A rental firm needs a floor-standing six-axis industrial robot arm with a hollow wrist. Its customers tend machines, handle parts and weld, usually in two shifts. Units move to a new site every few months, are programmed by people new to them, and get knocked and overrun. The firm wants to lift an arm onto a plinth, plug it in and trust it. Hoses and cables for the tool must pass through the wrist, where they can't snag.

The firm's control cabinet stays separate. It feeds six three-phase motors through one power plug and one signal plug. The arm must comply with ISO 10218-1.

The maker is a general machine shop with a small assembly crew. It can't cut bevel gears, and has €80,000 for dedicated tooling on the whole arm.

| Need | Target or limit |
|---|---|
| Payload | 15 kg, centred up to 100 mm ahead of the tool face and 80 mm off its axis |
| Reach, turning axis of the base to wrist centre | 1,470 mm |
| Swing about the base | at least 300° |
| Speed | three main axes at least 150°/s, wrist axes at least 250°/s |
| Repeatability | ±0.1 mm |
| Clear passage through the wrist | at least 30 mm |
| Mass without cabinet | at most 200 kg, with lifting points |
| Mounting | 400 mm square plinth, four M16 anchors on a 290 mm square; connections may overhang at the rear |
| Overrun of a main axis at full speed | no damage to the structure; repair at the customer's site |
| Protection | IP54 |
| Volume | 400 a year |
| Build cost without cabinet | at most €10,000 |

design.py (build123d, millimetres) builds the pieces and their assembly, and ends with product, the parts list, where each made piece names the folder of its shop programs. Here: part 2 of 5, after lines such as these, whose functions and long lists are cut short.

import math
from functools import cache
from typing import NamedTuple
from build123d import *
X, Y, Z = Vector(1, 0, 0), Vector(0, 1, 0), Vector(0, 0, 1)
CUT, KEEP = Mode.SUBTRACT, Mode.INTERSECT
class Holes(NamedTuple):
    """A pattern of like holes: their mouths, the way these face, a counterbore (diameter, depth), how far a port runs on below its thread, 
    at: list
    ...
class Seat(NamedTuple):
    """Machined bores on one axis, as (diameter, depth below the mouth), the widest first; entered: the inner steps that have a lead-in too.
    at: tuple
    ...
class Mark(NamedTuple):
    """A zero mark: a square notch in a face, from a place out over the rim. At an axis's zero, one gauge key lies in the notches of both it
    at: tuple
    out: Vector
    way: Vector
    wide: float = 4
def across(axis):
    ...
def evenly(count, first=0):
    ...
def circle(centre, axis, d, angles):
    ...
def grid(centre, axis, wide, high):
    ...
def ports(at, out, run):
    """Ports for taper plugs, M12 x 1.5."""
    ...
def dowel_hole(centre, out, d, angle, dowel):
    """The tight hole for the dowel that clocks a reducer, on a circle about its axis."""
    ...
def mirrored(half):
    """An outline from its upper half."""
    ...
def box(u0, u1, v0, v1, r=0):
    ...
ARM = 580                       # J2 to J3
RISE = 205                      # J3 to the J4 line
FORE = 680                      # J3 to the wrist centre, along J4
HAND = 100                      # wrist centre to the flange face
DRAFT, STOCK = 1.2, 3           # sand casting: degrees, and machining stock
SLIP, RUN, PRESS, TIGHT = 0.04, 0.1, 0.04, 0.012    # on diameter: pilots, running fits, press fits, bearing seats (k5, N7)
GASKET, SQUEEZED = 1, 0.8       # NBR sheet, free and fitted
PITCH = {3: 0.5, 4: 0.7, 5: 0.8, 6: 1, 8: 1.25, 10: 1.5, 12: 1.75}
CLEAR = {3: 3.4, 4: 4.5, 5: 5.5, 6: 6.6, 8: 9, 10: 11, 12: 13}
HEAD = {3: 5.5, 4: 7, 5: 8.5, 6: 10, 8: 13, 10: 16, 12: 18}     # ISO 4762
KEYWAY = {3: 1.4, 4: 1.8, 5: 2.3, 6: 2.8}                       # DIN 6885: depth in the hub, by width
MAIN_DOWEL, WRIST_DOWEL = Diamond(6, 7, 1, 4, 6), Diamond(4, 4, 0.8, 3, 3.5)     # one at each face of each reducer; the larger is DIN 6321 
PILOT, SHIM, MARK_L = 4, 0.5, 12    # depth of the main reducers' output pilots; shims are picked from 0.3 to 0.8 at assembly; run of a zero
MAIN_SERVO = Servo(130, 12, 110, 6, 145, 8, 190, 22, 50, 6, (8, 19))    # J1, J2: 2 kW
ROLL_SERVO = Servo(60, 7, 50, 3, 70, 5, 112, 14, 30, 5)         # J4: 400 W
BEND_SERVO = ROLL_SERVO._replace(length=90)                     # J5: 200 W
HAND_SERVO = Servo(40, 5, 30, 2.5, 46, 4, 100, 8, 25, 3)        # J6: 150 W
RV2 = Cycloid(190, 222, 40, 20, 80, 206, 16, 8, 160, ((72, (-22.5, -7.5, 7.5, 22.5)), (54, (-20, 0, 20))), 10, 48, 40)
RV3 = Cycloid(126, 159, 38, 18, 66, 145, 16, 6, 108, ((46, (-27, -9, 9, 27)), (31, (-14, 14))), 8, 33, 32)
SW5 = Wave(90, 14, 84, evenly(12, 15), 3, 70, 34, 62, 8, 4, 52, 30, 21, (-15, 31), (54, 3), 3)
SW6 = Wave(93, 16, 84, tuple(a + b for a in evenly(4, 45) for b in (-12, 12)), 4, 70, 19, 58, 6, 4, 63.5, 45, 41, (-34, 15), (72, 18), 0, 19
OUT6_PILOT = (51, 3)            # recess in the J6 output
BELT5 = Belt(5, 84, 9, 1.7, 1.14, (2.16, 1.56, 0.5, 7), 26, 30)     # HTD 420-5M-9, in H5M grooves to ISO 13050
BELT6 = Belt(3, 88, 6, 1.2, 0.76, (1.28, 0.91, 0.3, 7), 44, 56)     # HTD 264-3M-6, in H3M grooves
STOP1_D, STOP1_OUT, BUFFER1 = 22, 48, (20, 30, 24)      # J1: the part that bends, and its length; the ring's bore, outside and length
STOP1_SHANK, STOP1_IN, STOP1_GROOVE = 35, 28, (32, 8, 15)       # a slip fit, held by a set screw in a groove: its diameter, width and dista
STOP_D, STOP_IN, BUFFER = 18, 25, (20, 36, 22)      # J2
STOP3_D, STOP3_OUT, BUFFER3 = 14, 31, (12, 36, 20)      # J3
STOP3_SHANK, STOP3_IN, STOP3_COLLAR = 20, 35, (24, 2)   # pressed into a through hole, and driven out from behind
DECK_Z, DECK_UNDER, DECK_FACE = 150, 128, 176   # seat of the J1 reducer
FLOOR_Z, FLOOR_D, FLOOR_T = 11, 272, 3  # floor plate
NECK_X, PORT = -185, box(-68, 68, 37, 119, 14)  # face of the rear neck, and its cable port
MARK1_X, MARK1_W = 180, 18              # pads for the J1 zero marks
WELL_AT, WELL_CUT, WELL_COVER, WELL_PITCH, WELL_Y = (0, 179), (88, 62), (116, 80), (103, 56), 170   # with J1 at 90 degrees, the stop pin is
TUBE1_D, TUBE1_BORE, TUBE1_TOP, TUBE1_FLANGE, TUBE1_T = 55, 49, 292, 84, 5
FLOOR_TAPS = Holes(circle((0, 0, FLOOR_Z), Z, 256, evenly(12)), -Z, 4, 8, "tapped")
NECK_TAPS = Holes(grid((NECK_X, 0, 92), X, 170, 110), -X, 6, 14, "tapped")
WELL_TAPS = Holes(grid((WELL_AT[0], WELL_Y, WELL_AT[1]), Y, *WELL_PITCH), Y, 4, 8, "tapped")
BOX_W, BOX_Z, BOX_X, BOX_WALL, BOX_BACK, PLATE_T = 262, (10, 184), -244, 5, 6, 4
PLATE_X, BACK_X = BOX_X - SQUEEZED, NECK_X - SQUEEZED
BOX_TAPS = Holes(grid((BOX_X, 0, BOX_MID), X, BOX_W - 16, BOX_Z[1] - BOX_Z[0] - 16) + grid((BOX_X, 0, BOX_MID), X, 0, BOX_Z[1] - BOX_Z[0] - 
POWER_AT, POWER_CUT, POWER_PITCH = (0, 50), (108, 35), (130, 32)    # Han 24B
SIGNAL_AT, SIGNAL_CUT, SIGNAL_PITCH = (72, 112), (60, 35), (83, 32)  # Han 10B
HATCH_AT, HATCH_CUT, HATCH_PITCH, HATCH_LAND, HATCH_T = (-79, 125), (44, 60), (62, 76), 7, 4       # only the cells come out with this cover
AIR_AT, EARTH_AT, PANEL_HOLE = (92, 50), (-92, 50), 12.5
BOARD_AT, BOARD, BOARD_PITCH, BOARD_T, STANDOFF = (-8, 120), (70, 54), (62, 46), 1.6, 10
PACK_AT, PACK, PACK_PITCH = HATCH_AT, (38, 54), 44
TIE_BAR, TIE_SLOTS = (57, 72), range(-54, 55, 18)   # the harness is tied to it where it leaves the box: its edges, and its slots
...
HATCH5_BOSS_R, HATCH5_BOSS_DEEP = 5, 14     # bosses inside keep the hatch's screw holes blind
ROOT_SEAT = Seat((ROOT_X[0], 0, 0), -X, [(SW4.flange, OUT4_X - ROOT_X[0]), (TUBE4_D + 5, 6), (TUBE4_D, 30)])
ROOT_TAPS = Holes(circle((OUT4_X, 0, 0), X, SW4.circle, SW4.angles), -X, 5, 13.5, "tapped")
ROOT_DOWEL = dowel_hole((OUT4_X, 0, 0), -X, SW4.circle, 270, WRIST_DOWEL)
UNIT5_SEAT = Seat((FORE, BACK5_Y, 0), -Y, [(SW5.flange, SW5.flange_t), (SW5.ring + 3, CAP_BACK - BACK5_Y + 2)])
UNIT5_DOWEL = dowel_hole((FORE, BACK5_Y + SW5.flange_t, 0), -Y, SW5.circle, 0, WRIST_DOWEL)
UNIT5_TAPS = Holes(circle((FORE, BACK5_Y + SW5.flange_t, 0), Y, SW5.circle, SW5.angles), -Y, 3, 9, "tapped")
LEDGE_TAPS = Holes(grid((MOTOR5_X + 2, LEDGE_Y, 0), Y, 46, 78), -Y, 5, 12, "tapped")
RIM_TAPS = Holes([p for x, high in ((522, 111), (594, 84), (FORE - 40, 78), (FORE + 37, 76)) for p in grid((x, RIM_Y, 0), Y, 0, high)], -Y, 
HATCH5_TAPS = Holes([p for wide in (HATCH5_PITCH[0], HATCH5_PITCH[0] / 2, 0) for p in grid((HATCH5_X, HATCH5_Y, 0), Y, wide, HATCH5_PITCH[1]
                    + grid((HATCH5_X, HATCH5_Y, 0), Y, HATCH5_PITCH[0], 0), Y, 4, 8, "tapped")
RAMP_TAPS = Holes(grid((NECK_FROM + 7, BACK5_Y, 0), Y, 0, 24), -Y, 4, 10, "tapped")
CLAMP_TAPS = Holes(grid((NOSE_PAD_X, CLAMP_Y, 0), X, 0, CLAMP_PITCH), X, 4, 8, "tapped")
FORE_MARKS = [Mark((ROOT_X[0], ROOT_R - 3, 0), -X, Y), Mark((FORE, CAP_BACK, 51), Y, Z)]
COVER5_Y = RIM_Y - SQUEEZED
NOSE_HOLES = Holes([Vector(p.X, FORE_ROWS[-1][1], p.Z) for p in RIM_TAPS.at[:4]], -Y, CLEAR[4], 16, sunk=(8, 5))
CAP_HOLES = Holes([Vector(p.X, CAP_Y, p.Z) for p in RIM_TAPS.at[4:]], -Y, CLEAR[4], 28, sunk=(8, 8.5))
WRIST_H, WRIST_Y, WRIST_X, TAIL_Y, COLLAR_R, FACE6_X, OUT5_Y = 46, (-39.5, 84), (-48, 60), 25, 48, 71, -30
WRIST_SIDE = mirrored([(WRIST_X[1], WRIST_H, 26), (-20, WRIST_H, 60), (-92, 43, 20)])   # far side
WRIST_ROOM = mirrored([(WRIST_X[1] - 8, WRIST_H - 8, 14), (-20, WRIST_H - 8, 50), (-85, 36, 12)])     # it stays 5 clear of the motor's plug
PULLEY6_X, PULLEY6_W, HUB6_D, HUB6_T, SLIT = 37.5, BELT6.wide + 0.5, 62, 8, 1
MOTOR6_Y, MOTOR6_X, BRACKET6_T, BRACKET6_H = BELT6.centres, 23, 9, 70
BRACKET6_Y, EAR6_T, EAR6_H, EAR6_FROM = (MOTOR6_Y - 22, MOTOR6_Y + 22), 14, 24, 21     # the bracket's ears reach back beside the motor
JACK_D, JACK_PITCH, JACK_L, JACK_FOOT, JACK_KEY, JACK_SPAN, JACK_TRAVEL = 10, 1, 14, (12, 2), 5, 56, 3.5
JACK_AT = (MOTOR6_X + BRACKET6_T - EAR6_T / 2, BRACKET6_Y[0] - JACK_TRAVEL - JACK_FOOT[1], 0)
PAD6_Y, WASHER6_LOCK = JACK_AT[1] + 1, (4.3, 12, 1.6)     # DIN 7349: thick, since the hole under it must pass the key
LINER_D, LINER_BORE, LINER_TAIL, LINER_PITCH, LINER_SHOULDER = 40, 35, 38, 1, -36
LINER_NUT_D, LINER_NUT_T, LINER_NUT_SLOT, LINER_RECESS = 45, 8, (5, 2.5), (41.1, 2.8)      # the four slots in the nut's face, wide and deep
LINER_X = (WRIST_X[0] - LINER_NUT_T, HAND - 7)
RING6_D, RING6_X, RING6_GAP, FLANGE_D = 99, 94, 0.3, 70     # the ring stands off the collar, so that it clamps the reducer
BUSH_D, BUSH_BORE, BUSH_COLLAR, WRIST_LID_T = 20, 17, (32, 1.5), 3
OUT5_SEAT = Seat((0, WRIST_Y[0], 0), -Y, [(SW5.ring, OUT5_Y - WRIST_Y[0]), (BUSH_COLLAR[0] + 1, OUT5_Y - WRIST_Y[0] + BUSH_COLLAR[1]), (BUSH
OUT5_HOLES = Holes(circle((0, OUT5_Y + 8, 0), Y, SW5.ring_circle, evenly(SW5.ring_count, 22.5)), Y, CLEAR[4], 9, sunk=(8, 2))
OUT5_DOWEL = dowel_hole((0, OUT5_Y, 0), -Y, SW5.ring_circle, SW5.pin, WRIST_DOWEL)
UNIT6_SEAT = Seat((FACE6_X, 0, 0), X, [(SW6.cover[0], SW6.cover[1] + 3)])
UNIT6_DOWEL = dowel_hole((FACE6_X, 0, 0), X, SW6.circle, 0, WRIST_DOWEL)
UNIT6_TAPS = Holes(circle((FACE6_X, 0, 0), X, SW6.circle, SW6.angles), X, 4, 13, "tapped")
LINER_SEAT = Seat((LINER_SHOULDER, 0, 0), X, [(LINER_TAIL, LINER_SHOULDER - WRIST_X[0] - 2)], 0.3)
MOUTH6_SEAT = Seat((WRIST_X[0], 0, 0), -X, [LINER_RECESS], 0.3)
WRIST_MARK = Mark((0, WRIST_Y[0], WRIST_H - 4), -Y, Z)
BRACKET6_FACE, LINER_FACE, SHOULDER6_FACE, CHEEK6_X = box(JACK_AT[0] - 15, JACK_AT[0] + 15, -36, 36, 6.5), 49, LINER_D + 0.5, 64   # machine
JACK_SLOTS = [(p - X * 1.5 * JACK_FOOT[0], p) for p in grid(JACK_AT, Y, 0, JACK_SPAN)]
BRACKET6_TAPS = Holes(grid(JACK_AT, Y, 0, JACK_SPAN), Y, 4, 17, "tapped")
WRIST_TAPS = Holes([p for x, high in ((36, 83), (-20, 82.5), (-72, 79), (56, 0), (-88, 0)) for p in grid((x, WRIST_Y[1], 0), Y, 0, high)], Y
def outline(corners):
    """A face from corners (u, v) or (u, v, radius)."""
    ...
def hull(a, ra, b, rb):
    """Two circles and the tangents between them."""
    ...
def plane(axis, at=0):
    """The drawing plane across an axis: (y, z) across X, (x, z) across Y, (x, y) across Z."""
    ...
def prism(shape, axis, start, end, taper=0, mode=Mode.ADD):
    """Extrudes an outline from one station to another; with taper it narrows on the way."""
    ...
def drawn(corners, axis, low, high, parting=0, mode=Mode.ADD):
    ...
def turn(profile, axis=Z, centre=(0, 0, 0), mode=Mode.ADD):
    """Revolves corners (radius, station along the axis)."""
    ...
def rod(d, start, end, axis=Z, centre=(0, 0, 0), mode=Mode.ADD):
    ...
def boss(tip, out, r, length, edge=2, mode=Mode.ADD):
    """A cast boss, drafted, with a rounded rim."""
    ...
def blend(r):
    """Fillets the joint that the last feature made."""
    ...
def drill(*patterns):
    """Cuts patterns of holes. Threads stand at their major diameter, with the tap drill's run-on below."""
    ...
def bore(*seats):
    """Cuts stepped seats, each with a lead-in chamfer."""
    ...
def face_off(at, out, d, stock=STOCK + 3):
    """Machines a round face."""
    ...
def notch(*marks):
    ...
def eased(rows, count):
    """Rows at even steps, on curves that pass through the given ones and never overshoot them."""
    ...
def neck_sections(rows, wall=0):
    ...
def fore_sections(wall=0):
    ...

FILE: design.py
def arm_plan(inset=0):
    """The arm from the side: both hubs, a convex back and a hollow front."""
    def tangent(r, way):
        """Centre of an arc that touches both hubs."""
        a, b = r + way * HUB2_R, r + way * HUB3_R
        z = (a * a - b * b + ARM * ARM) / (2 * ARM)
        return Vector(math.sqrt(a * a - z * z), z)
    low, high, back, front = Vector(0, 0), Vector(0, ARM), tangent(BACK_R, -1), tangent(FRONT_R, 1)
    touch = lambda hub, r, centre, way: hub + (centre - hub).normalized() * way * (r - inset)
    a, b, c, d = touch(low, HUB2_R, back, -1), touch(high, HUB3_R, back, -1), touch(high, HUB3_R, front, 1), touch(low, HUB2_R, front, 1)
    between = lambda p, q, centre: centre + ((p + q) / 2 - centre).normalized() * (p - centre).length
    arcs = [(a, between(a, b, back), b), (b, high + Y * (HUB3_R - inset), c), (c, between(c, d, front), d), (d, low - Y * (HUB2_R - inset), a)]
    return Face(Wire([Edge.make_three_point_arc(*arc) for arc in arcs]))


def bow(depth):
    """All that lies inside the arm's bowed outer face, so much deeper."""
    return Plane.YZ.location * Pos(BOW_Y + BOW_R, BOW_Z, -200) * Solid.make_cylinder(BOW_R - depth, 400)


def buttress(x, z, angle, long, top):
    """A stop lug on the arm's inner face that slopes away behind its nose."""
    end = LUG_R + 1
    with BuildPart() as lug:
        prism(hull((0, 0), LUG_R, (long, 0), LUG_R), Y, ARM_PARTING, top, 2)
        prism([(-end, ARM_PARTING), (long + end, ARM_PARTING), (long + end, ARM_PARTING + 8), (end, top, 10), (-end, top)], Z, -end, end, mode=KEEP)
        prism(hull((0, 0), LUG_R, (long, 0), LUG_R), Y, ARM_PARTING, ARM_PARTING - 3, 30)
    return Pos(x, 0, z) * Rot(0, -angle, 0) * lug.part


@cache
def arm_skin():
    with BuildPart() as scoop:
        add(bow(ARM_T))
        for z, r in ((0, HUB2_R), (ARM, HUB3_R)):
            turn([(0, -170), (r + 5, -170), (r + 1, -100), (0, -100)], Y, (0, 0, z), CUT)
    with BuildPart() as skin:
        for end in (BOW_Y - 5, HUB3_Y + STOCK):
            prism(arm_plan(), Y, ARM_PARTING, end, DRAFT)
        add(bow(0), mode=KEEP)
        fillet(skin.faces().filter_by(GeomType.CYLINDER).sort_by(SortBy.AREA)[-1].edges(), ARM_EDGE)
        add(scoop.part, mode=CUT)
        prism(box(-130, 130, -130, 130), Y, HUB2_Y + STOCK, -90, mode=CUT)
        tear = [plane(Y, y) * hull((0, 0), DISH2_R + more, TEAR_AT, TEAR_R + more) for y, more in ((DISH2_Y - 2, 0), (BOW_Y - 2, 7))]
        loft(tear, ruled=True, mode=CUT)
        turn([(0, DISH3_Y - 2), (DISH3_R, DISH3_Y - 2, 2), (DISH3_R + 12, BOW_Y), (0, BOW_Y)], Y, (0, 0, ARM), CUT)
        boss(GREASE2_TAP.at[0], -Y, *GREASE2_BOSS)
        for x, y, z in ARM_PADS:
            prism(hull((x - PAD_PITCH / 2, z), 12, (x + PAD_PITCH / 2, z), 12), Y, y + 22, y - 2, 4)
        for x, z in GLANDS:
            prism(box(x - GLAND_PLATE[0] / 2 - 2, x + GLAND_PLATE[0] / 2 + 2, z - GLAND_PLATE[1] / 2 - 2, z + GLAND_PLATE[1] / 2 + 2, 10), Y, -152, GLAND_Y + 2, 4)
        add([buttress(*lug) for lug in LUGS])
        prism(box(-MARK1_W / 2, MARK1_W / 2, HUB2_R - 6, RING_R + 5, 3), Y, -150, HUB2_Y - 0.5, 2)
    return skin.part


@cache
def arm_room():
    with BuildPart() as room:
        prism(arm_plan(ARM_WALL), Y, BOW_Y, -120)
        prism(box(-150, 150, 112, ARM - 82), Y, BOW_Y - 1, -119, mode=KEEP)
        add(bow(ARM_WALL), mode=KEEP)
        add(bow(ARM_T - ARM_WALL), mode=CUT)
        fillet(room.edges(), 6)
        prism(hull((0, 0), DISH2_R + 2 * ARM_WALL, TEAR_AT, TEAR_R + 2 * ARM_WALL), Y, BOW_Y - 1, -119, mode=CUT)
        boss(Vector(EARTH2_AT) + Y * 2, Y, EARTH2_FACE / 2 - 1, 24, 1, CUT)
        prism(hull(TEAR_AT, TEAR_R - 2, TEAR_HOLE, TEAR_R - 2), Y, BOW_Y + 14, DISH2_Y - 4)
        for x, z in GLANDS:
            prism(hull((x, z - 7), 22, (x, z + 7), 22), Y, -165, -120)
        for z, r, y in ((0, RV2.body / 2 - 2, OUT2_Y + PILOT + 2), (ARM, RV3.body / 2 - 2, OUT3_Y + PILOT + 2)):
            turn([(0, y), (r - 1, y, 3), (r, -100), (0, -100)], Y, (0, 0, z))
    return room.part


@cache
def cluster(unit, more):
    """The outline round one cluster of output screws, so much beyond their heads."""
    (outer, wide), (inner, narrow) = unit.rows
    with BuildSketch(mode=Mode.PRIVATE) as plan:
        add(outline(flat(circle((0, 0, 0), Z, 2 * outer, wide) + circle((0, 0, 0), Z, 2 * inner, (narrow[-1], narrow[0])), Z)))
        offset(amount=HEAD[unit.post_screw] / 2 + more)
    return plan.face()


def cluster_pads():
    return [Rot(0, 0, a) * cluster(RV2, 3) for a in evenly(3, POSTS2)]


def make_upper_arm():
    with BuildPart() as arm:
        add(arm_skin())
        add(arm_room(), mode=CUT)
        face_off((0, HUB2_Y, 0), Y, 2 * HUB2_R + 12)
        face_off((0, HUB3_Y, ARM), Y, 2 * HUB3_R + 12)
        for pad in cluster_pads():
            prism(pad, Y, DISH2_Y, DISH2_Y - 4, mode=CUT)
        face_off((0, DISH3_Y, ARM), -Y, DISH3_FACE, 4)
        for at in ARM_PADS:
            face_off(at, -Y, PAD_FACE)
        for x, z in GLANDS:
            prism(box(x - GLAND_FACE[0] / 2, x + GLAND_FACE[0] / 2, z - GLAND_FACE[1] / 2, z + GLAND_FACE[1] / 2, 11), Y, GLAND_Y, GLAND_Y + 4, mode=CUT)
        face_off(EARTH2_AT, Y, EARTH2_FACE)
        bore(OUT2_SEAT, OUT3_SEAT)
        drill(OUT2_HOLES, OUT3_HOLES, OUT2_DOWEL, OUT3_DOWEL, GREASE2_TAP, OUTLET3_TAP, EARTH2_TAP, *PAD_TAPS, GLAND_TAPS)
        notch(*ARM_MARKS)
    return arm.part


@cache
def elbow_skin():
    with BuildPart() as hub:
        turn([(0, HUB_Y - STOCK), (HUB_R - 2, HUB_Y - STOCK, 3), (HUB_R + 0.5, 0, 200), (HUB_R - 1.5, 80), (0, 80)], Y)
        split(bisect_by=Plane(Y * COWL3_Y, z_dir=Y.rotate(Axis.Z, COWL3_SLANT)), keep=Keep.BOTTOM)
    with BuildPart() as skin:
        turn([(0, DRUM4_X[0] - STOCK), (DRUM4_R - 2, DRUM4_X[0] - STOCK, 17), (DRUM4_R + 1, 140, 600), (DRUM4_R - 2, DRUM4_X[1] + STOCK, 7), (0, DRUM4_X[1] + STOCK)], X, (0, 0, RISE))
        loft(neck_sections(eased(WAIST_ROWS, 12)))
        blend(30)
        add(hub.part)
        boss(DRUM_BOSS, -Y, 11, 34)
        blend(4)
        prism(GUSSET, Y, GUSSET_Y[1], GUSSET_Y[0], DRAFT)
        stop = Vector(STOP3_AT[::2])
        prism(hull(stop.normalized() * STOP3_WEB[1], STOP3_WEB[0] + 1, stop, STOP3_BOSS + 1), Y, GUSSET_Y[1] - 1, STOP3_AT[1], DRAFT)
        for x in DRUM_PADS:
            drawn(box(x - 9, x + 9, RISE + 70, DRUM_PAD_Z + 3, 2), Y, -31, 31)
        first, second = flat(GUARD_TAPS.at, Y)
        prism(hull(first, 8, second, 8), Y, GUSSET_Y[1] - 1, GUARD_AT[1], DRAFT)
        for p in JUNCTION_TAPS.at:
            boss(p + Y * 2, Y, 8, 26)
    return skin.part


@cache
def elbow_room():
    inside = DRUM4_R - ALU_WALL - 2
    with BuildPart() as waist:
        loft(neck_sections(eased(WAIST_ROWS, 12), ALU_WALL + 1))
        prism([(-120, SOLE_Z + 15), (130, SOLE_Z + 15), (130, 160), (40, 160), (40, 120), (-120, 120)], X, 86, 220, mode=KEEP)
        prism(SOLE_WINDOW, Z, 35, 85)
        prism(hull((70, 0), CARRIER_PILOT / 2 + 8, (APEX_X, 0), CARRIER_PILOT / 2 + 8), Z, 35, 170, mode=CUT)
        rod(2 * DRUM4_R - 2, 70, 230, X, (0, 0, RISE), CUT)
    with BuildPart() as room:
        turn([(0, 50), (59, 50), (59, 93), (inside, 93, 8), (inside, WALL4_X, 6), (64, WALL4_X, 3), (60, WALL4_X - 2), (40, WALL4_X - 2), (40, 172), (64, 172, 3), (66, 167, 3), (inside - 2, 167, 5),
              (inside - 2, 188, 3), (72, 191), (72, 225), (0, 225)], X, (0, 0, RISE))
        add(waist.part)
        turn([(0, 35), (CARRIER_PILOT / 2 - 3, 35), (CARRIER_PILOT / 2 - 3, 73), (CARRIER_PILOT / 2 + 1, 77), (CARRIER_PILOT / 2 + 1, 135), (0, 135)], Z, (APEX_X, 0, 0))
        turn([(0, -115), (77, -115), (77, -85), (60, -85), (60, -73, 2), (14, -73), (14, MOTOR3_Y + 2), (HUB_R - 9, MOTOR3_Y + 2, 6), (HUB_R - 9, 115), (0, 115)], Y)
        prism(box(40, 110, -50, SOLE_Z - 7), Y, MOTOR3_Y + 8, 85)
    return room.part


def make_elbow_housing():
    with BuildPart() as elbow:
        add(elbow_skin())
        add(elbow_room(), mode=CUT)
        face_off((0, HUB_Y, 0), -Y, 2 * HUB_R + 4)
        face_off((0, MOTOR3_Y, 0), Y, MOTOR3_FACE)
        face_off((DRUM4_X[1], 0, RISE), X, 2 * DRUM4_R)
        face_off((DRUM4_X[0], 0, RISE), -X, REAR4_FACE)
        face_off((WALL4_X, 0, RISE), -X, WALL4_FACE)
        prism(hull((APEX_X, 0), SOLE_R, (APEX_X + 90, 0), SOLE_R), Z, SOLE_Z, SOLE_Z - 6, mode=CUT)
        for p in JUNCTION_TAPS.at:
            face_off(p, Y, JUNCTION_FACE)
        prism(box(90, 176, -40, 40), Z, DRUM_PAD_Z, DRUM_PAD_Z + 5, mode=CUT)
        bore(CASE3_SEAT, MOTOR3_SEAT, MOUTH4_SEAT, RING4_SEAT, COVER4_SEAT, CARRIER_SEAT)
        drill(CASE3_TAPS, CASE3_DOWEL, MOTOR3_TAPS, RING4_HOLES, RING4_DOWEL, COVER4_TAPS, CARRIER_TAPS, STOP3_HOLE, GREASE3_TAP, DRUM_TAP, DRUM_PAD_TAPS, JUNCTION_TAPS, GUARD_TAPS)
        notch(*ELBOW_MARKS)
    return elbow.part


@cache
def fore_shell():
    """The whole forearm with its belt cover on."""
    with BuildPart() as shell:
        loft(fore_sections())
        drawn([(200, -100), (700, -100), (700, CHEEK_Y), (NOSE_X, CHEEK_Y, 10), (NOSE_X, 58, 18), (NOSE_X - 30, 58), (NOSE_X - 30, 100), (200, 100)], Z, -80, 80, mode=KEEP)
    return shell.part


@cache
def fore_skin():
    with BuildPart() as cheek:
        prism(CAP, Y, RIM_Y - 6, CAP_BACK + 2)
        drawn(box(590, 760, RIM_Y - 10, CAP_BACK), Z, -60, 60, mode=KEEP)
        turn([(76, CHEEK_Y - 1), (59, CHEEK_Y + 2.5), (58, -30), (76, -30)], Y, (FORE, 0, 0), CUT)
    with BuildPart() as skin:
        add([fore_shell(), cheek.part])
        drawn(box(NOSE_X - 4, FORE - 50, BACK5_Y, CAP_BACK - 0.5), Z, -NECK_H, NECK_H)
        drawn(NOSE_RIB, Z, -NOSE_RIB_H, NOSE_RIB_H)
        turn([(0, ROOT_X[0] - STOCK), (ROOT_R, ROOT_X[0] - STOCK), (ROOT_R, ROOT_X[1], 4), (0, ROOT_X[1] + 4)], X)
        prism(box(HATCH5_X - HATCH5[0] / 2 - 1, HATCH5_X + HATCH5[0] / 2 + 1, -HATCH5[1] / 2 - 1, HATCH5[1] / 2 + 1, 14), Y, 40, HATCH5_Y + STOCK)
        prism(box(SEAM_X + 2, 760, -80, 80), Y, RIM_Y - STOCK, -110, mode=CUT)
    return skin.part


@cache
def fore_room():
    with BuildPart() as room:
        loft(fore_sections(ALU_WALL - 1))
        prism([(ROOT_X[1] + 2, -90), (BULKHEAD_X, -90), (BULKHEAD_X, LEDGE_Y + 10, 4), (NOSE_X - 6, LEDGE_Y + 10, 4), (NOSE_X - 6, 49, 8), (BULKHEAD_X, 49), (BULKHEAD_X - 6, 47), (ROOT_X[1] + 2, 47)], Z, -70, 70, mode=KEEP)
        for p in HATCH5_TAPS.at:
            boss(p - Y * HATCH5_BOSS_DEEP, -Y, HATCH5_BOSS_R, 6, mode=CUT)
        prism(around((HATCH5_X, 0), HATCH5_CUT, 12), Y, 30, 80)
        prism(TUB, Y, BACK5_Y, -100)
        prism(box(560, NECK_FROM, -32, 32, 6), Y, -57, -100)
        rod(SW5.flange - 6, BACK5_Y - 1, BACK5_Y + SW5.flange_t - STOCK, Y, (FORE, 0, 0))
        prism(box(510, 574, -47, 47, 6), Y, LEDGE_Y - 2, -60)
        prism(mirrored([(NOSE_X - 7, 31.5, 2), (MOTOR5_X + 17, 31.5, 2), (MOTOR5_X + 17, 45, 4), (MOTOR5_X - 14, 45, 4), (MOTOR5_X - 14, 31.5, 2), (508.5, 31.5, 2)]), Y, -58, -30)
        rod(SW5.ring - 4, -60, -30, Y, (FORE, 0, 0))
    return room.part


LEDGE = box(507, 577, -48, 48, 6.5)

def make_forearm():
    with BuildPart() as forearm:
        add(fore_skin())
        add(fore_room(), mode=CUT)
        face_off((ROOT_X[0], 0, 0), -X, 2 * ROOT_R + 4)
        prism(box(SEAM_X, 760, -80, 80), Y, RIM_Y, -110, mode=CUT)
        prism(box(300, 500, -50, 50), Y, HATCH5_Y, HATCH5_Y + 5, mode=CUT)
        prism(LEDGE, Y, LEDGE_Y, RIM_Y - 1, mode=CUT)
        bore(ROOT_SEAT, UNIT5_SEAT)
        drill(ROOT_TAPS, ROOT_DOWEL, UNIT5_TAPS, UNIT5_DOWEL, LEDGE_TAPS, RIM_TAPS, HATCH5_TAPS, RAMP_TAPS, CLAMP_TAPS)
        notch(*FORE_MARKS)
    return forearm.part


@cache
def belt_cover_casting():
    with BuildPart() as cap:
        prism(CAP, Y, COVER5_Y + STOCK, CAP_Y, 2)
        fillet(cap.faces().sort_by(Axis.Y)[0].edges(), 3)
    with BuildPart() as cover:
        add(fore_shell())
        prism(box(SEAM_X + 0.5, 655, -90, 90), Y, COVER5_Y + STOCK, -100, 2, mode=KEEP)
        add(cap.part)
        prism(box(511, FORE, -32, 32, 14), Y, COVER5_Y + STOCK + 1, -80.5, 3, mode=CUT)
        prism(box(FORE - 60, FORE + 33, -33, 33, 24), Y, COVER5_Y + STOCK + 1, CAP_Y + 4.5, 3, mode=CUT)
    return cover.part


def make_belt_cover():
    with BuildPart() as cover:
        add(belt_cover_casting())
        prism(box(490, 760, -80, 80), Y, COVER5_Y, COVER5_Y + 5, mode=CUT)
        drill(NOSE_HOLES, CAP_HOLES)
    return cover.part


@cache
def wrist_skin():
    with BuildPart() as skin:
        prism(WRIST_SIDE, Y, TAIL_Y - 1, WRIST_Y[1] + STOCK)
        drawn(box(-100, 80, TAIL_Y, 100), Z, -50, 50, mode=KEEP)
        prism(mirrored([(WRIST_X[1], WRIST_H - 0.5, 26), (WRIST_X[0] - STOCK, WRIST_H - 0.5, 24)]), Y, WRIST_Y[0] - STOCK, TAIL_Y + 6)
        turn([(0, 30), (COLLAR_R - 6, 30), (COLLAR_R, 46, 20), (COLLAR_R, FACE6_X + STOCK), (0, FACE6_X + STOCK)], X)
        prism(box(-70, 61, -60, 60), Y, WRIST_Y[0] - 2, -60, mode=CUT)
    return skin.part


@cache
def wrist_room():
    with BuildPart() as room:
        prism(WRIST_ROOM, Y, TAIL_Y + 6, 100)
        prism(box(WRIST_X[0] + 9, WRIST_X[1] - 8, -37, 37, 18), Y, OUT5_Y + 8, TAIL_Y + 8)
        turn([(0, OUT5_Y - STOCK), (SW5.ring / 2 - STOCK, OUT5_Y - STOCK, 2), (SW5.ring / 2 - STOCK + 0.5, WRIST_Y[0] - 5), (0, WRIST_Y[0] - 5)], Y)
        turn([(0, OUT5_Y + 5), (16, OUT5_Y + 5), (22, OUT5_Y + 9), (0, OUT5_Y + 9)], Y)     # room for the J6 leads to turn
        turn([(0, PULLEY6_X - 1.5), (HUB6_D / 2 - 1.5, PULLEY6_X - 1.5, 1), (HUB6_D / 2 - 1, PULLEY6_X + 3), (HUB6_D / 2 + 2.5, PULLEY6_X + 5), (HUB6_D / 2 + 2.5, 90), (0, 90)], X)
        boss(Vector(LINER_SEAT.at) + X * 2, X, LINER_D / 2 + 6, 10, mode=CUT)
        for way in (1, -1):
            prism(box(JACK_AT[0] - 8, JACK_AT[0] + 9, *sorted((way * (JACK_SPAN / 2 - 8), way * 45)), 3), Y, 14, PAD6_Y + 2, mode=CUT)
    return room.part


def make_wrist_housing():
    with BuildPart() as wrist:
        add(wrist_skin())
        add(wrist_room(), mode=CUT)
        prism(box(-70, CHEEK6_X, -60, 60), Y, WRIST_Y[0], -60, mode=CUT)
        prism(box(-100, 80, -60, 60), Y, WRIST_Y[1], 90, mode=CUT)
        face_off((FACE6_X, 0, 0), X, 2 * COLLAR_R + 4)
        face_off(MOUTH6_SEAT.at, -X, LINER_FACE)
        face_off(LINER_SEAT.at, X, SHOULDER6_FACE, 3)
        prism(BRACKET6_FACE, Y, PAD6_Y, PAD6_Y + 4, mode=CUT)
        for start, end in (flat(slot, Y) for slot in JACK_SLOTS):
            prism(hull(start, JACK_FOOT[0] / 2, end, JACK_FOOT[0] / 2), Y, JACK_AT[1], PAD6_Y + 1, mode=CUT)
        bore(OUT5_SEAT, UNIT6_SEAT, LINER_SEAT, MOUTH6_SEAT)
        drill(OUT5_HOLES, OUT5_DOWEL, UNIT6_TAPS, UNIT6_DOWEL, BRACKET6_TAPS, WRIST_TAPS)
        notch(WRIST_MARK)
    return wrist.part


@cache
def box_casting():
    wide, (low, high) = BOX_W / 2, BOX_Z
    with BuildPart() as pocket:
        prism(box(BOX_WALL - wide, wide - BOX_WALL, low + BOX_WALL, high - BOX_WALL, 6), X, BOX_X - STOCK - 1, NECK_X - BOX_BACK, 1.5)
        for p in BOX_TAPS.at:
            turn([(0, BOX_X - 6), (7, BOX_X - 6), (9, NECK_X), (0, NECK_X)], X, (0, p.Y, p.Z), CUT)
    with BuildPart() as shell:
        prism(box(-wide, wide, low, high, 9), X, BOX_X - STOCK, NECK_X + 2, DRAFT)
        fillet(shell.faces().sort_by(Axis.X)[-1].edges(), 6)
        add(pocket.part, mode=CUT)
        prism(PORT, X, NECK_X + 4, NECK_X - 8, 3, mode=CUT)
    return shell.part


BOX_HOLES = Holes([p - X * SQUEEZED for p in NECK_TAPS.at], X, CLEAR[6], 8)


def make_connector_box():
    with BuildPart() as shell:
        add(box_casting())
        for face, way in ((BOX_X, -5), (BACK_X, 5)):
            prism(box(-140, 140, 0, 200), X, face, face + way, mode=CUT)
        drill(BOX_TAPS, BOX_HOLES)
    return shell.part


# ================================================================ Turned pieces, as (radius, z) along the outside and the inside
class Turned(NamedTuple):
    outside: list
    inside: list


def sleeve(outside, inside, edge=0.5):
    """Stepped diameters, each as (diameter, from, to), with a cone where two leave a gap, and both mouths and both outer ends chamfered."""
    def run(steps, way):
        points = list(dict.fromkeys((d / 2, z) for d, *ends in steps for z in ends))
        (r0, z0), (r1, z1) = points[0], points[-1]
        return [(r0 + way * edge, z0), (r0, z0 + edge)] + points[1:-1] + [(r1, z1 - edge), (r1 + way * edge, z1)]
    return Turned(run(outside, -1), run(inside, 1) if inside else [(0, outside[0][1]), (0, outside[-1][2])])


def revolved(shape):
    turn(shape.outside + shape.inside[::-1])


TUBE1_L = TUBE1_TOP - DECK_UNDER
TUBE1 = sleeve([(TUBE1_FLANGE, -TUBE1_T, 0), (TUBE1_D - SLIP, 0, TUBE1_L)], [(TUBE1_BORE, -TUBE1_T, TUBE1_L)], 1)
TUBE1_HOLES = Holes(circle((0, 0, -TUBE1_T), Z, 70, evenly(4, 45)), -Z, CLEAR[5], TUBE1_T + 2)
CAP1 = sleeve([(CAP1_FLANGE, 0, CAP1_T), (CAP1_D, CAP1_T, CAP1_H)], [(TUBE1_D + 2, 0, TUBE1_TOP - TOP_Z + 2), (TUBE1_BORE, TUBE1_TOP - TOP_Z + 2, CAP1_H)], 0.8)
CAP1_HOLES, CAP1_FLAT = Holes(circle((0, 0, CAP1_T), Z, CAP1_CIRCLE, CAP1_ANGLES), Z, CLEAR[4], CAP1_T + 2), CAP1_D / 2 + 0.5      # the flat clears the J1 motor
WHEEL1 = sleeve([(MODULE1 * (WHEEL1_Z + 2), 0, WHEEL1_T), (SLEEVE_D + 6, WHEEL1_T, WHEEL1_T + 2)], [(SLEEVE_D + 1, 0, WHEEL1_T + 2)])
WHEEL1_HOLES = Holes(circle((0, 0, WHEEL1_T), Z, 86, evenly(6)), Z, CLEAR[6], WHEEL1_T + 2, sunk=(11, 6))
PINION1_T, PINION1_L = WHEEL1_T + 2, 38
PINION1 = sleeve([(MODULE1 * (PINION1_Z + 2), 0, PINION1_T), (40, PINION1_T, PINION1_L)], [(MAIN_SERVO.shaft, 0, PINION1_L)])
PINION1_TAP = Holes([Vector(20, 0, 30)], X, 6, 11, "tapped")
BEARING1, BEARING4 = (65, 71, 79, 85, 10), (20, 27, 42, 12)     # 6813 and 6004: the rings' diameters, and width
BEARING4_Z = 74
BEARING4_TOP = BEARING4_Z + 2 * BEARING4[3]
CIRCLIP4, CIRCLIP4_GROOVE = (36.5, 44.5, 1.75), (44.5, BEARING4_TOP, BEARING4_TOP + 1.85)      # DIN 472, 42 x 1.75
CARRIER = sleeve([(CARRIER_D, 0, CARRIER_T), (CARRIER_PILOT - SLIP, CARRIER_T, CARRIER_T + 14), (52, CARRIER_T + 14, CARRIER_L)], [(ROLL_SERVO.pilot, 0, 3.5), (30, 3.5, BEARING4_Z - 9), (37, BEARING4_Z - 9, BEARING4_Z), (42 - TIGHT, BEARING4_Z, CARRIER_L)], 0.8)
CARRIER_HOLES = Holes(circle((0, 0, 0), Z, 82, evenly(4)), -Z, CLEAR[5], CARRIER_T + 2)
MOTOR4_TAPS = Holes(circle((0, 0, 0), Z, ROLL_SERVO.circle, evenly(4, 45)), -Z, 5, CARRIER_T + 2, "tapped")
WEEP4_OUT = X.rotate(Axis.Z, 157.5)
WEEP4_HOLE = Holes([WEEP4_OUT * CARRIER_D / 2 + Z * 6.5], WEEP4_OUT, 4, 35)     # grease that passes the seal shows here, and stays out of the motor
PINION4_TOP, WASHER4 = RISE - PINION4_FRONT - CARRIER_Z, (8.4, 23, 4)       # DIN 6340: the end screw, at 15 N m and with threadlocker, draws pinion and bearings onto the shaft's shoulder
SHAFT4_Z, SHAFT4_TOP, SOCKET4 = 6, PINION4_TOP - 1, 28    # socket for the motor shaft
KEYSEAT4 = (PINION4_BORE / 2 - 3.5, BEARING4_TOP + 6, BEARING4_TOP + 18)    # DIN 6885 A 6 x 6 x 18: floor, and the centres of its ends
SHAFT4_TAP = Holes([Z * SHAFT4_TOP], Z, 8, 15, "tapped")
SOCKET4_D, SOCKET4_CONE = 22, (40, 46)      # the slotted end passes through the seal without touching it, and a cone spreads the lip
SHAFT4_STEPS = [(SOCKET4_D, SHAFT4_Z, SOCKET4_CONE[0]), (25 - SLIP, SOCKET4_CONE[1], BEARING4_Z), (BEARING4[0] + TIGHT, BEARING4_Z, BEARING4_TOP), (PINION4_BORE - SLIP / 2, BEARING4_TOP, SHAFT4_TOP)]
SHAFT4 = sleeve(SHAFT4_STEPS, None, 1)
KEYSLOT4 = (5, SHAFT4_Z + SOCKET4 - 3)  # floor and end
SOCKET4_HOLE = Holes([Vector(0, 0, SHAFT4_Z)], -Z, ROLL_SERVO.shaft, SOCKET4, "reamed")
COVER4_BOSS, COVER4_BORE, SEAL4_Z = 10, 47, 6      # its bore takes the tube's lip seal and, behind that, the cable seal
COVER4 = sleeve([(60, -COVER4_BOSS, -COVER4_T), (COVER4_D - 1, -COVER4_T, -COVER4_T), (COVER4_D, 0.5 - COVER4_T, 0), (COVER4_PILOT - 2 * RUN, 0, 4), (58, 4, SEAL4_Z + 2)], [(COVER4_BORE, -COVER4_BOSS, SEAL4_Z), (TUBE4_D + 3, SEAL4_Z, SEAL4_Z + 2)], 0.8)
COVER4_HOLES = Holes(circle((0, 0, -COVER4_T), Z, 135, evenly(6)), -Z, CLEAR[4], COVER4_T + 2)
OUTLET4_TAP = ports([(0, -48, -COVER4_T)], -Z, 1)
TUBE4 = sleeve([(TUBE4_D - SLIP, TUBE4_X[0] - OUT4_X, 0), (TUBE4_D + 4.5, 0, 3), (TUBE4_D - SLIP, 3, TUBE4_X[1] - OUT4_X)], [(TUBE4_BORE, TUBE4_X[0] - OUT4_X, TUBE4_X[1] - OUT4_X)], 0.8)
PULLEYS = {teeth: sleeve([(BELT5.tips(teeth) + 7, -PULLEY_RIM, 0), (BELT5.tips(teeth), 0, PULLEY_W)], [(d, -PULLEY_RIM, PULLEY_W)], 0.3) for teeth, d in ((BELT5.driver, BEND_SERVO.shaft), (BELT5.driven, SW5.shaft))}
PULLEY_TAPS = {teeth: Holes([Vector(BELT5.tips(teeth) / 2, 0, PULLEY_W / 2)], X, 4, 14, "tapped") for teeth in PULLEYS}
BUSH_L = 55         # it reaches through the lead ramp's roof
BUSH = sleeve([(BUSH_D, -BUSH_L, 0), (BUSH_COLLAR[0], 0, BUSH_COLLAR[1]), (BUSH_D + PRESS, BUSH_COLLAR[1], 5)], [(BUSH_BORE, -BUSH_L, 5)], 0.5)     # the J5 output traps its collar
PULLEY6_FLANGE = BELT6.tips(BELT6.driver) + 5
DRIVER6 = sleeve([(20, -6.5, -1.5), (PULLEY6_FLANGE, -1.5, 0), (BELT6.tips(BELT6.driver), 0, PULLEY6_W)], [(HAND_SERVO.shaft, -6.5, PULLEY6_W)], 0.3)
DRIVER6_TAP = Holes([Vector(10, 0, -4)], X, 3, 7, "tapped")
DRIVEN6_W = PULLEY6_W + 0.5
DRIVEN6 = sleeve([(HUB6_D, -HUB6_T, 0), (BELT6.tips(BELT6.driven), 0, DRIVEN6_W)], [(SW6.shaft, -HUB6_T, DRIVEN6_W)], 0.3)     # slit, and clamped on the thin-walled shaft
CLAMP6_HOLE = Holes([Vector(HUB6_D / 2 - 4, 20, -HUB6_T / 2)], Y, CLEAR[3], 19.6, sunk=(6, 12))
CLAMP6_TAP = Holes([Vector(HUB6_D / 2 - 4, -SLIT / 2, -HUB6_T / 2)], Y, 3, 10, "tapped", run=8)
OUT6_X = FACE6_X + SW6.length
LINER = sleeve([(LINER_TAIL - SLIP, LINER_X[0], LINER_SHOULDER), (LINER_D - SLIP, LINER_SHOULDER, LINER_X[1])], [(LINER_BORE, *LINER_X)], 0.5)
LINER_THREAD = Holes([Z * LINER_X[0]], -Z, LINER_TAIL, LINER_NUT_T - 1, fine=LINER_PITCH)
LINER_NUT = sleeve([(LINER_NUT_D, 0, LINER_NUT_T)], [(LINER_TAIL + 0.5, 0, 1.5), (LINER_TAIL, 1.5, LINER_NUT_T)], 0.3)
LINER_NUT_THREAD = Holes([Z * LINER_NUT_T], Z, LINER_TAIL, LINER_NUT_T - 1.5, fine=LINER_PITCH)
JACK = sleeve([(JACK_FOOT[0] - RUN, 0, JACK_FOOT[1]), (JACK_D, JACK_FOOT[1], JACK_FOOT[1] + JACK_L)], None, 0.6)
JACK_RELIEF = (JACK_D - 1.5 * JACK_PITCH, JACK_FOOT[1], JACK_FOOT[1] + 2 * JACK_PITCH)
JACK_THREAD = Holes([Z * (JACK_FOOT[1] + JACK_L)], Z, JACK_D, JACK_L - JACK_PITCH, fine=JACK_PITCH)
RING6_L, FLANGE_T = RING6_X - FACE6_X, HAND - OUT6_X
RING6 = Turned([(RING6_D / 2 - 0.5, RING6_GAP), (RING6_D / 2, RING6_GAP + 0.5), (RING6_D / 2, RING6_L - 2), (RING6_D / 2 - 2, RING6_L)],
               sleeve([(RING6_D, RING6_GAP, RING6_L)], [(SW6.flange + 0.2, RING6_GAP, SW6.flange_t), (FLANGE_D + 1.5, SW6.flange_t, RING6_L)]).inside)
RING6_MARK, FLANGE_MARK = Mark((FLANGE_D / 2 + 4, 0, RING6_L), Z, -X, 2), Mark((FLANGE_D / 2 - 1, 0, FLANGE_T), Z, X, 2)
RING6_HOLES = Holes(circle((0, 0, RING6_L), Z, SW6.circle, SW6.angles), Z, CLEAR[4], 9, sunk=(8, 4.5))
LINER_SEAL = (LINER_D, 47, 4)
SEAL6_Z = LINER_SEAL[2] - OUT6_PILOT[1] + 0.5
FLANGE = sleeve([(OUT6_PILOT[0] - SLIP, 0.5 - OUT6_PILOT[1], 0), (FLANGE_D, 0, FLANGE_T)],
                [(LINER_SEAL[1], 0.5 - OUT6_PILOT[1], SEAL6_Z), (LINER_D + 2, SEAL6_Z, 4), (LINER_BORE, 4, 6), (46, 6, FLANGE_T)])   # 46 H7 recess for the tool's pilot
FLANGE_HOLES = Holes(circle((0, 0, FLANGE_T), Z, SW6.ring_circle, evenly(6, 30)), Z, CLEAR[4], FLANGE_T + 2, sunk=(8, 4.5))
TOOL_TAPS = Holes(circle((0, 0, FLANGE_T), Z, SW6.ring_circle, evenly(6)), Z, 4, FLANGE_T + 2, "tapped")
TOOL_PIN = Holes(circle((0, 0, FLANGE_T), Z, SW6.ring_circle, [SW6.pin - 180]), Z, 4, FLANGE_T + 2, "reamed")
FLANGE_DOWEL = dowel_hole((0, 0, FLANGE_T), Z, SW6.ring_circle, SW6.pin, WRIST_DOWEL)._replace(depth=FLANGE_T + 2)
STOP1 = sleeve([(STOP1_SHANK - SLIP, -STOP1_IN, 0), (STOP1_D + 2, 0, 0), (STOP1_D, 2, STOP1_OUT - BUFFER1[2]), (BUFFER1[0], STOP1_OUT - BUFFER1[2], STOP1_OUT)], None, 1)
STOP1_WAIST = (STOP1_GROOVE[0], -STOP1_GROOVE[2] - STOP1_GROOVE[1] / 2, -STOP1_GROOVE[2] + STOP1_GROOVE[1] / 2)
STOP = sleeve([(STOP_D + PRESS, -STOP_IN, 0), (BUFFER[0], 0, BUFFER[2] - 1)], None, 1)
STOP3 = sleeve([(STOP3_SHANK + PRESS, -STOP3_IN, 0), (STOP3_COLLAR[0], 0, STOP3_COLLAR[1]), (STOP3_D + 2, STOP3_COLLAR[1], STOP3_COLLAR[1]), (STOP3_D, STOP3_COLLAR[1] + 2, STOP3_OUT - BUFFER3[2]),
                (BUFFER3[0], STOP3_OUT - BUFFER3[2], STOP3_OUT)], None, 1)
PRESSURE_ANGLE, BACKLASH = 20, 0.05     # backlash in modules, for each gear


def flank(module, teeth, radius):
    """Half the angle that an involute tooth spans at a radius, in radians."""
    involute = lambda a: math.tan(a) - a
    pressure, pitch = math.radians(PRESSURE_ANGLE), module * teeth / 2
    return module * (math.pi / 2 - BACKLASH) / (2 * pitch) + involute(pressure) - involute(math.acos(min(pitch * math.cos(pressure) / radius, 1)))


def toothed(teeth, steps):
    """A gear's outline, with a tooth on +x; steps: (radius, half angle) from root to tip, the last three on the flank's arc."""
    at = lambda r, a: Vector(r * math.cos(a), r * math.sin(a))
    edges = []
    for k in range(teeth):
        mid = 2 * math.pi * k / teeth
        up, down = [at(r, mid - a) for r, a in steps], [at(r, mid + a) for r, a in steps]
        for side in (up, down):
            edges += [Edge.make_line(p, q) for p, q in zip(side[:-3], side[1:-2])] + [Edge.make_three_point_arc(*side[-3:])]
        edges += [Edge.make_line(up[-1], down[-1]), Edge.make_line(down[0], at(steps[0][0], mid + 2 * math.pi / teeth - steps[0][1]))]
    return Face(Wire(edges))


def cut_teeth(module, teeth, start, end):
    pitch = module * teeth / 2
    root, tip = pitch - 1.25 * module, pitch + 1.1 * module
    low = max(root, pitch * math.cos(math.radians(PRESSURE_ANGLE)))
    radii = [root] * (low > root) + [low, (low + tip) / 2, tip]
    prism(toothed(teeth, [(r, flank(module, teeth, r)) for r in radii]), Z, start, end, mode=KEEP)


def keyway(bore_d, key, start, end):
    prism(box(0, bore_d / 2 + KEYWAY[key], -key / 2, key / 2), Z, start - 1, end + 1, mode=CUT)


def key_on(shaft, key, start, end):
    """The parallel key that a bought shaft comes with."""
    prism(box(shaft / 2 - 1, shaft / 2 + KEYWAY[key] - 0.2, SLIP / 2 - key / 2, key / 2 - SLIP / 2), Z, start, end)


def make_j1_cable_tube():
    with BuildPart() as tube:
        revolved(TUBE1)
        drill(TUBE1_HOLES)
    return tube.part


def make_j1_cable_cap():
    with BuildPart() as cap:
        revolved(CAP1)
        prism(box(-50, 50, CAP1_FLAT, 50), Z, -1, CAP1_T + 1, mode=CUT)
        drill(CAP1_HOLES)
    return cap.part


def make_j1_wheel():
    with BuildPart() as wheel:
        revolved(WHEEL1)
        cut_teeth(MODULE1, WHEEL1_Z, -1, WHEEL1_T + 3)
        drill(WHEEL1_HOLES)
    return wheel.part


def make_j1_pinion():
    with BuildPart() as pinion:
        revolved(PINION1)
        cut_teeth(MODULE1, PINION1_Z, -1, PINION1_L + 1)
        keyway(MAIN_SERVO.shaft, MAIN_SERVO.key, 0, PINION1_L)
        drill(PINION1_TAP)
    return pinion.part


def make_j4_pinion_carrier():
    with BuildPart() as carrier:
        revolved(CARRIER)
        rod(*CIRCLIP4_GROOVE, mode=CUT)
        drill(CARRIER_HOLES, MOTOR4_TAPS, WEEP4_HOLE)
    return carrier.part


def make_j4_pinion_shaft():
    with BuildPart() as shaft:
        revolved(SHAFT4)
        drill(SOCKET4_HOLE, SHAFT4_TAP)
        prism(hull((0, 0), ROLL_SERVO.key / 2, (0, KEYSLOT4[1]), ROLL_SERVO.key / 2), X, KEYSLOT4[0], 15, mode=CUT)
        prism(hull((0, KEYSEAT4[1]), PINION4_KEY / 2, (0, KEYSEAT4[2]), PINION4_KEY / 2), X, KEYSEAT4[0], 15, mode=CUT)
    return shaft.part


def make_elbow_cover():
    with BuildPart() as cover:
        revolved(COVER4)
        drill(COVER4_HOLES, OUTLET4_TAP)
    return cover.part


def make_j4_cable_tube():
    with BuildPart() as tube:
        revolved(TUBE4)
    return tube.part


def groove(belt, teeth):
    """The edges of the HTD groove on +x, counter-clockwise: a rounded tip, a flank, the round root, and the same again."""
    (deep, root, tip, angle), r = belt.groove, belt.tips(teeth) / 2
    along, off = X.rotate(Axis.Z, angle), Y.rotate(Axis.Z, angle)
    centre = X * (r - deep + root)
    beside = centre + off * (root + tip)
    hub = beside + along * (math.sqrt((r - tip) ** 2 - beside.dot(off) ** 2) - beside.dot(along))
    half = [centre + off * root, hub - off * tip, hub + (hub.normalized() - off).normalized() * tip, hub.normalized() * r]
    points = [Vector(p.X, -p.Y) for p in half[::-1]] + [X * (r - deep)] + half
    return [Edge.make_three_point_arc(*points[:3]), Edge.make_line(*points[2:4]), Edge.make_three_point_arc(*points[3:6]), Edge.make_line(*points[5:7]), Edge.make_three_point_arc(*points[6:])]


def cut_grooves(belt, teeth, wide):
    wall = groove(belt, teeth)
    start, end = wall[0] @ 0, wall[-1] @ 1
    with BuildSketch() as grooves:
        with PolarLocations(0, teeth):
            add(Face(Wire(wall + Wire.make_polygon([end, end + X, start + X, start], close=False).edges())))
    extrude(grooves.sketch, wide + 1, dir=Z, mode=CUT)


def pulley(belt, teeth, shape, wide, bore_d, key, tap):
    """A keyed pulley with one flange."""
    with BuildPart() as wheel:
        revolved(shape)
        cut_grooves(belt, teeth, wide)
        keyway(bore_d, key, shape.outside[0][1], wide)
        drill(tap)
    return wheel.part


def make_j5_motor_pulley():
    return pulley(BELT5, BELT5.driver, PULLEYS[BELT5.driver], PULLEY_W, BEND_SERVO.shaft, BEND_SERVO.key, PULLEY_TAPS[BELT5.driver])


def make_j5_input_pulley():
    return pulley(BELT5, BELT5.driven, PULLEYS[BELT5.driven], PULLEY_W, SW5.shaft, SW5.key, PULLEY_TAPS[BELT5.driven])


def make_j5_cable_bush():
    with BuildPart() as bush:
        revolved(BUSH)
    return bush.part


def make_j6_motor_pulley():
    return pulley(BELT6, BELT6.driver, DRIVER6, PULLEY6_W, HAND_SERVO.shaft, HAND_SERVO.key, DRIVER6_TAP)


def make_j6_input_pulley():
    with BuildPart() as wheel:
        revolved(DRIVEN6)
        cut_grooves(BELT6, BELT6.driven, DRIVEN6_W)
        drill(CLAMP6_HOLE, CLAMP6_TAP)
        prism(box(0, HUB6_D, -SLIT / 2, SLIT / 2), Z, -HUB6_T - 1, DRIVEN6_W + 1, mode=CUT)
    return wheel.part


def make_j6_liner():
    with BuildPart() as liner:
        revolved(LINER)
    return liner.part


def make_j6_liner_nut():
    with BuildPart() as nut:
        revolved(LINER_NUT)
        with BuildSketch(plane(Z, LINER_NUT_T)):
            with PolarLocations(LINER_NUT_D / 2, 4):
                Rectangle(LINER_NUT_D / 2, LINER_NUT_SLOT[0])
        extrude(amount=-LINER_NUT_SLOT[1], mode=CUT)
    return nut.part


@cache
def make_j6_jack_bush():
    with BuildPart() as bush:
        revolved(JACK)
        turn(box(JACK_RELIEF[0] / 2, JACK_D, *JACK_RELIEF[1:]), mode=CUT)
        prism(hexagon(JACK_KEY + RUN), Z, -1, JACK_FOOT[1] + JACK_L + 1, mode=CUT)
    return bush.part


def make_j1_stop_pin():
    with BuildPart() as pin:
        revolved(STOP1)
        turn(box(STOP1_WAIST[0] / 2, STOP1_SHANK, *STOP1_WAIST[1:]), mode=CUT)
    return pin.part


@cache
def make_stop_pin():
    with BuildPart() as pin:
        revolved(STOP)
    return pin.part


def make_j3_stop_pin():
    with BuildPart() as pin:
        revolved(STOP3)
    return pin.part


def make_wrist_ring():
    with BuildPart() as ring:
        revolved(RING6)
        drill(RING6_HOLES)
        notch(RING6_MARK)
    return ring.part


def make_tool_flange():
    with BuildPart() as flange:
        revolved(FLANGE)
        drill(FLANGE_HOLES, TOOL_TAPS, TOOL_PIN, FLANGE_DOWEL)
        notch(FLANGE_MARK)
    return flange.part


# The J6 motor's bracket, with the motor's face at z = 0 and its foot toward -y
FOOT6, EAR6_TOP, EAR6_BACK = BRACKET6_Y[0] - MOTOR6_Y, BRACKET6_Y[0] - MOTOR6_Y + EAR6_H, BRACKET6_T - EAR6_T
BRACKET6 = box(-BRACKET6_H / 2, BRACKET6_H / 2, FOOT6, -FOOT6, 2)
BRACKET6_SEAT = Seat((0, 0, 0), -Z, [(HAND_SERVO.pilot, BRACKET6_T + 1)], 0.5)
MOTOR6_TAPS = Holes(circle((0, 0, 0), Z, HAND_SERVO.circle, evenly(4, 45)), -Z, 4, BRACKET6_T + 2, "tapped")
JACK_TAPS = Holes(grid((0, FOOT6, EAR6_BACK + EAR6_T / 2), Y, JACK_SPAN, 0), -Y, JACK_D, JACK_L + 1.5, "tapped", run=2, fine=JACK_PITCH)
BRACKET6_HOLES = Holes([p + Y * EAR6_H for p in JACK_TAPS.at], Y, JACK_KEY + 1, EAR6_H - JACK_L)


def make_j6_motor_bracket():
    with BuildPart() as bracket:
        prism(BRACKET6, Z, EAR6_BACK, BRACKET6_T)
        prism(box(-EAR6_FROM, EAR6_FROM, FOOT6 - 1, 1 - FOOT6), Z, 0, EAR6_BACK, mode=CUT)
        for way in (1, -1):
            prism(box(*sorted((way * EAR6_FROM, way * BRACKET6_H)), EAR6_TOP, 1 - FOOT6), Z, EAR6_BACK, BRACKET6_T, mode=CUT)
        bore(BRACKET6_SEAT)
        drill(MOTOR6_TAPS, JACK_TAPS, BRACKET6_HOLES)
    return bracket.part


# ================================================================ Flat pieces, drawn as they lie on the laser
def flat(points, axis):
    u, v = across(axis)
    return [(p.dot(u), p.dot(v)) for p in points]


def around(centre, size, r):
    return box(centre[0] - size[0] / 2, centre[0] + size[0] / 2, centre[1] - size[1] / 2, centre[1] + size[1] / 2, r)


def corners_of(centre, pitch):
    return flat(grid((*centre, 0), Z, *pitch), Z)


def pierce(points, d):
    with Locations(*points):
        Cylinder(d / 2, 40, mode=CUT)


def tapped_through(points, d, thickness):
    return Holes([Vector(*p, thickness) for p in points], Z, d, thickness + 2 * PITCH[d], "tapped")


BOX_RIM, HATCH_RIM = box(-BOX_W / 2, BOX_W / 2, *BOX_Z, 9), around(HATCH_AT, [pitch + 2 * HATCH_LAND for pitch in HATCH_PITCH], 5)
HATCH_SCREWS = corners_of(HATCH_AT, HATCH_PITCH) + corners_of(HATCH_AT, (HATCH_PITCH[0], 0))
PLATE_TAPS = tapped_through(corners_of(POWER_AT, POWER_PITCH) + corners_of(SIGNAL_AT, SIGNAL_PITCH) + HATCH_SCREWS, 4, PLATE_T)
EARTH_HOLE = Holes([Vector(*EARTH_AT, PLATE_T)], Z, 6, PLATE_T + 1)
BOARD_TAPS, PACK_TAPS = (Holes([Vector(*p, STANDOFF) for p in corners_of(at, pitch)], Z, 3, 5.5, "tapped", run=0.5) for at, pitch in ((BOARD_AT, BOARD_PITCH), (PACK_AT, (0, PACK_PITCH))))
STANDOFF_D = 4.2
BOARD_HOLES, PACK_HOLES = (Holes([p + Z * (sheet - STANDOFF) for p in taps.at], Z, STANDOFF_D, sheet + 1) for taps, sheet in ((BOARD_TAPS, PLATE_T), (PACK_TAPS, HATCH_T)))
MOTOR5_TAPS = tapped_through(flat(circle((0, 0, 0), Z, BEND_SERVO.circle, evenly(4, 45)), Z), 5, PLATE5_T)
SHEET_T, SHEET_BEND = GLAND_PLATE[2], 3


def make_floor_plate():
    with BuildPart() as plate:
        rod(FLOOR_D, 0, FLOOR_T)
        pierce(flat(FLOOR_TAPS.at, Z), CLEAR[4])
    return plate.part


def make_floor_gasket():
    with BuildPart() as gasket:
        turn(box(FLOOR_D / 2 - 20, FLOOR_D / 2, 0, GASKET))
        pierce(flat(FLOOR_TAPS.at, Z), CLEAR[4])
    return gasket.part


def make_well_cover():
    with BuildPart() as cover:
        prism(around(WELL_AT, WELL_COVER, 7), Z, 0, LID_T)
        pierce(flat(WELL_TAPS.at, Y), CLEAR[4])
    return cover.part


def make_neck_gasket():
    with BuildPart() as gasket:
        prism(box(-96, 96, 24, 158, 8), Z, 0, GASKET)
        prism(PORT, Z, -1, 2, mode=CUT)
        pierce(flat(NECK_TAPS.at, X), CLEAR[6])
    return gasket.part


def make_box_gasket():
    with BuildPart() as gasket:
        prism(BOX_RIM, Z, 0, GASKET)
        prism(box(16 - BOX_W / 2, BOX_W / 2 - 16, BOX_Z[0] + 16, BOX_Z[1] - 16, 4), Z, -1, 2, mode=CUT)
        pierce(flat(BOX_TAPS.at, X), CLEAR[4])
    return gasket.part

def make_connector_plate():
    with BuildPart() as plate:
        prism(BOX_RIM, Z, 0, PLATE_T)
        for at, size in ((POWER_AT, POWER_CUT), (SIGNAL_AT, SIGNAL_CUT), (HATCH_AT, HATCH_CUT)):
            prism(around(at, size, 3), Z, -1, PLATE_T + 1, mode=CUT)
        pierce(flat(BOX_TAPS.at, X), CLEAR[4])
        pierce([AIR_AT], PANEL_HOLE)
        drill(PLATE_TAPS, EARTH_HOLE, BOARD_HOLES)
    return plate.part


def make_tie_bar():
    (low, high), (screw, foot), _ = TIE_BAR, *flat(NECK_TAPS.at[2:], X)
    with BuildPart() as bar:
        prism(box(screw - 9, 9 - screw, foot - 9, high, 5), Z, 0, SHEET_T)
        prism(box(screw + 12, -12 - screw, 0, low, 4), Z, -1, SHEET_T + 1, mode=CUT)
        for y in TIE_SLOTS:
            prism(around((y, (low + high) / 2), (7, 4), 1.5), Z, -1, SHEET_T + 1, mode=CUT)
        pierce(flat(NECK_TAPS.at[2:], X), CLEAR[6])
    return bar.part


def make_battery_gasket():
    with BuildPart() as gasket:
        prism(HATCH_RIM, Z, 0, GASKET)
        prism(around(HATCH_AT, HATCH_CUT, 3), Z, -1, 2, mode=CUT)
        pierce(HATCH_SCREWS, CLEAR[4])
    return gasket.part


def make_battery_cover():
    with BuildPart() as cover:
        prism(HATCH_RIM, Z, 0, HATCH_T)
        pierce(HATCH_SCREWS, CLEAR[4])
        drill(PACK_HOLES)
    return cover.part


def make_battery_board():
    with BuildPart() as board:
        prism(around((0, 0), BOARD, 2), Z, 0, BOARD_T)
        pierce(corners_of((0, 0), BOARD_PITCH), 3.2)
    return board.part


def make_turret_lid():
    near, far = SERVICE_Y[0] + 2, SERVICE_Y[1] - 2
    with BuildPart() as lid:
        rod(2 * SERVICE_R - 4, 0, LID_T)
        prism([(-210, near), (-28, near, 5), (-28, -116, 4), (-39, -116, 3), (-39, -42, 4), (-70, -36, 6), (-70, far, 4), (-210, far)], Z, -1, LID_T + 1, mode=KEEP)
        pierce(flat(LID_TAPS.at, Z), CLEAR[4])
    return lid.part


def make_harness_plate():
    with BuildPart() as plate:
        prism(around((0, 0), GLAND_PLATE, 8), Z, 0, SHEET_T)
        pierce([(0, 0)], GLAND_HOLE)
        pierce(corners_of((0, 0), GLAND_PITCH), CLEAR[4])
    return plate.part


BRACKET1_BACK, BRACKET1_DROP = GLAND1_AT[1] - BRACKET1_AT[1], GLAND1_AT[2] - BRACKET1_AT[2]
BRACKET1_HOLES = Holes([p - Vector(GLAND1_AT) for p in BRACKET1_TAPS.at], -Y, CLEAR[5], SHEET_T + 1)


def make_harness_bracket():
    back, low, half = -BRACKET1_BACK, -BRACKET1_DROP - 20, BRACKET1_W / 2
    with BuildPart() as bracket:
        prism([(back, low), (back + SHEET_T, low), (back + SHEET_T, 0, SHEET_BEND), (half, 0), (half, SHEET_T), (back, SHEET_T, SHEET_BEND + SHEET_T)], X, -half, half)
        fillet(bracket.edges().filter_by(Axis.Z).group_by(Axis.Y)[-1] + bracket.edges().filter_by(Axis.Y).group_by(Axis.Z)[0], 5)
        pierce([(0, 0)], GLAND_HOLE)
        drill(BRACKET1_HOLES)
    return bracket.part


@cache
def washer_plate(unit):
    """It spreads the load of one cluster of output screws over the aluminium."""
    with BuildPart() as plate:
        prism(cluster(unit, 1.5), Z, 0, WASHER_PLATE_T)
        pierce([p for r, angles in unit.rows for p in flat(circle((0, 0, 0), Z, 2 * r, angles), Z)], CLEAR[unit.post_screw])
    return plate.part


def make_j2_washer_plate():
    return washer_plate(RV2)


def make_j3_washer_plate():
    return washer_plate(RV3)


def make_j4_carrier_shim():
    with BuildPart() as shim:
        turn(box(CARRIER_PILOT / 2 + 0.5, CARRIER_D / 2, 0, SHIM))
        pierce(flat(CARRIER_HOLES.at, Z), CLEAR[5])
    return shim.part


GUARD_TAIL, GUARD_HOLES = 7, [(0, 0), (GUARD_PITCH, 0)]


def make_plug_guard():
    reach, long, high = GUARD
    with BuildPart() as guard:
        prism([(-GUARD_TAIL, 0), (reach - GUARD_T, 0, GUARD_T), (reach - GUARD_T, -long), (reach, -long), (reach, GUARD_T, 2 * GUARD_T), (-GUARD_TAIL, GUARD_T)], Y, -high / 2, high / 2)
        fillet(guard.edges().filter_by(Axis.Z).group_by(Axis.X)[0] + guard.edges().filter_by(Axis.X).group_by(Axis.Z)[0], 4)
        pierce(GUARD_HOLES, CLEAR[4])
    return guard.part
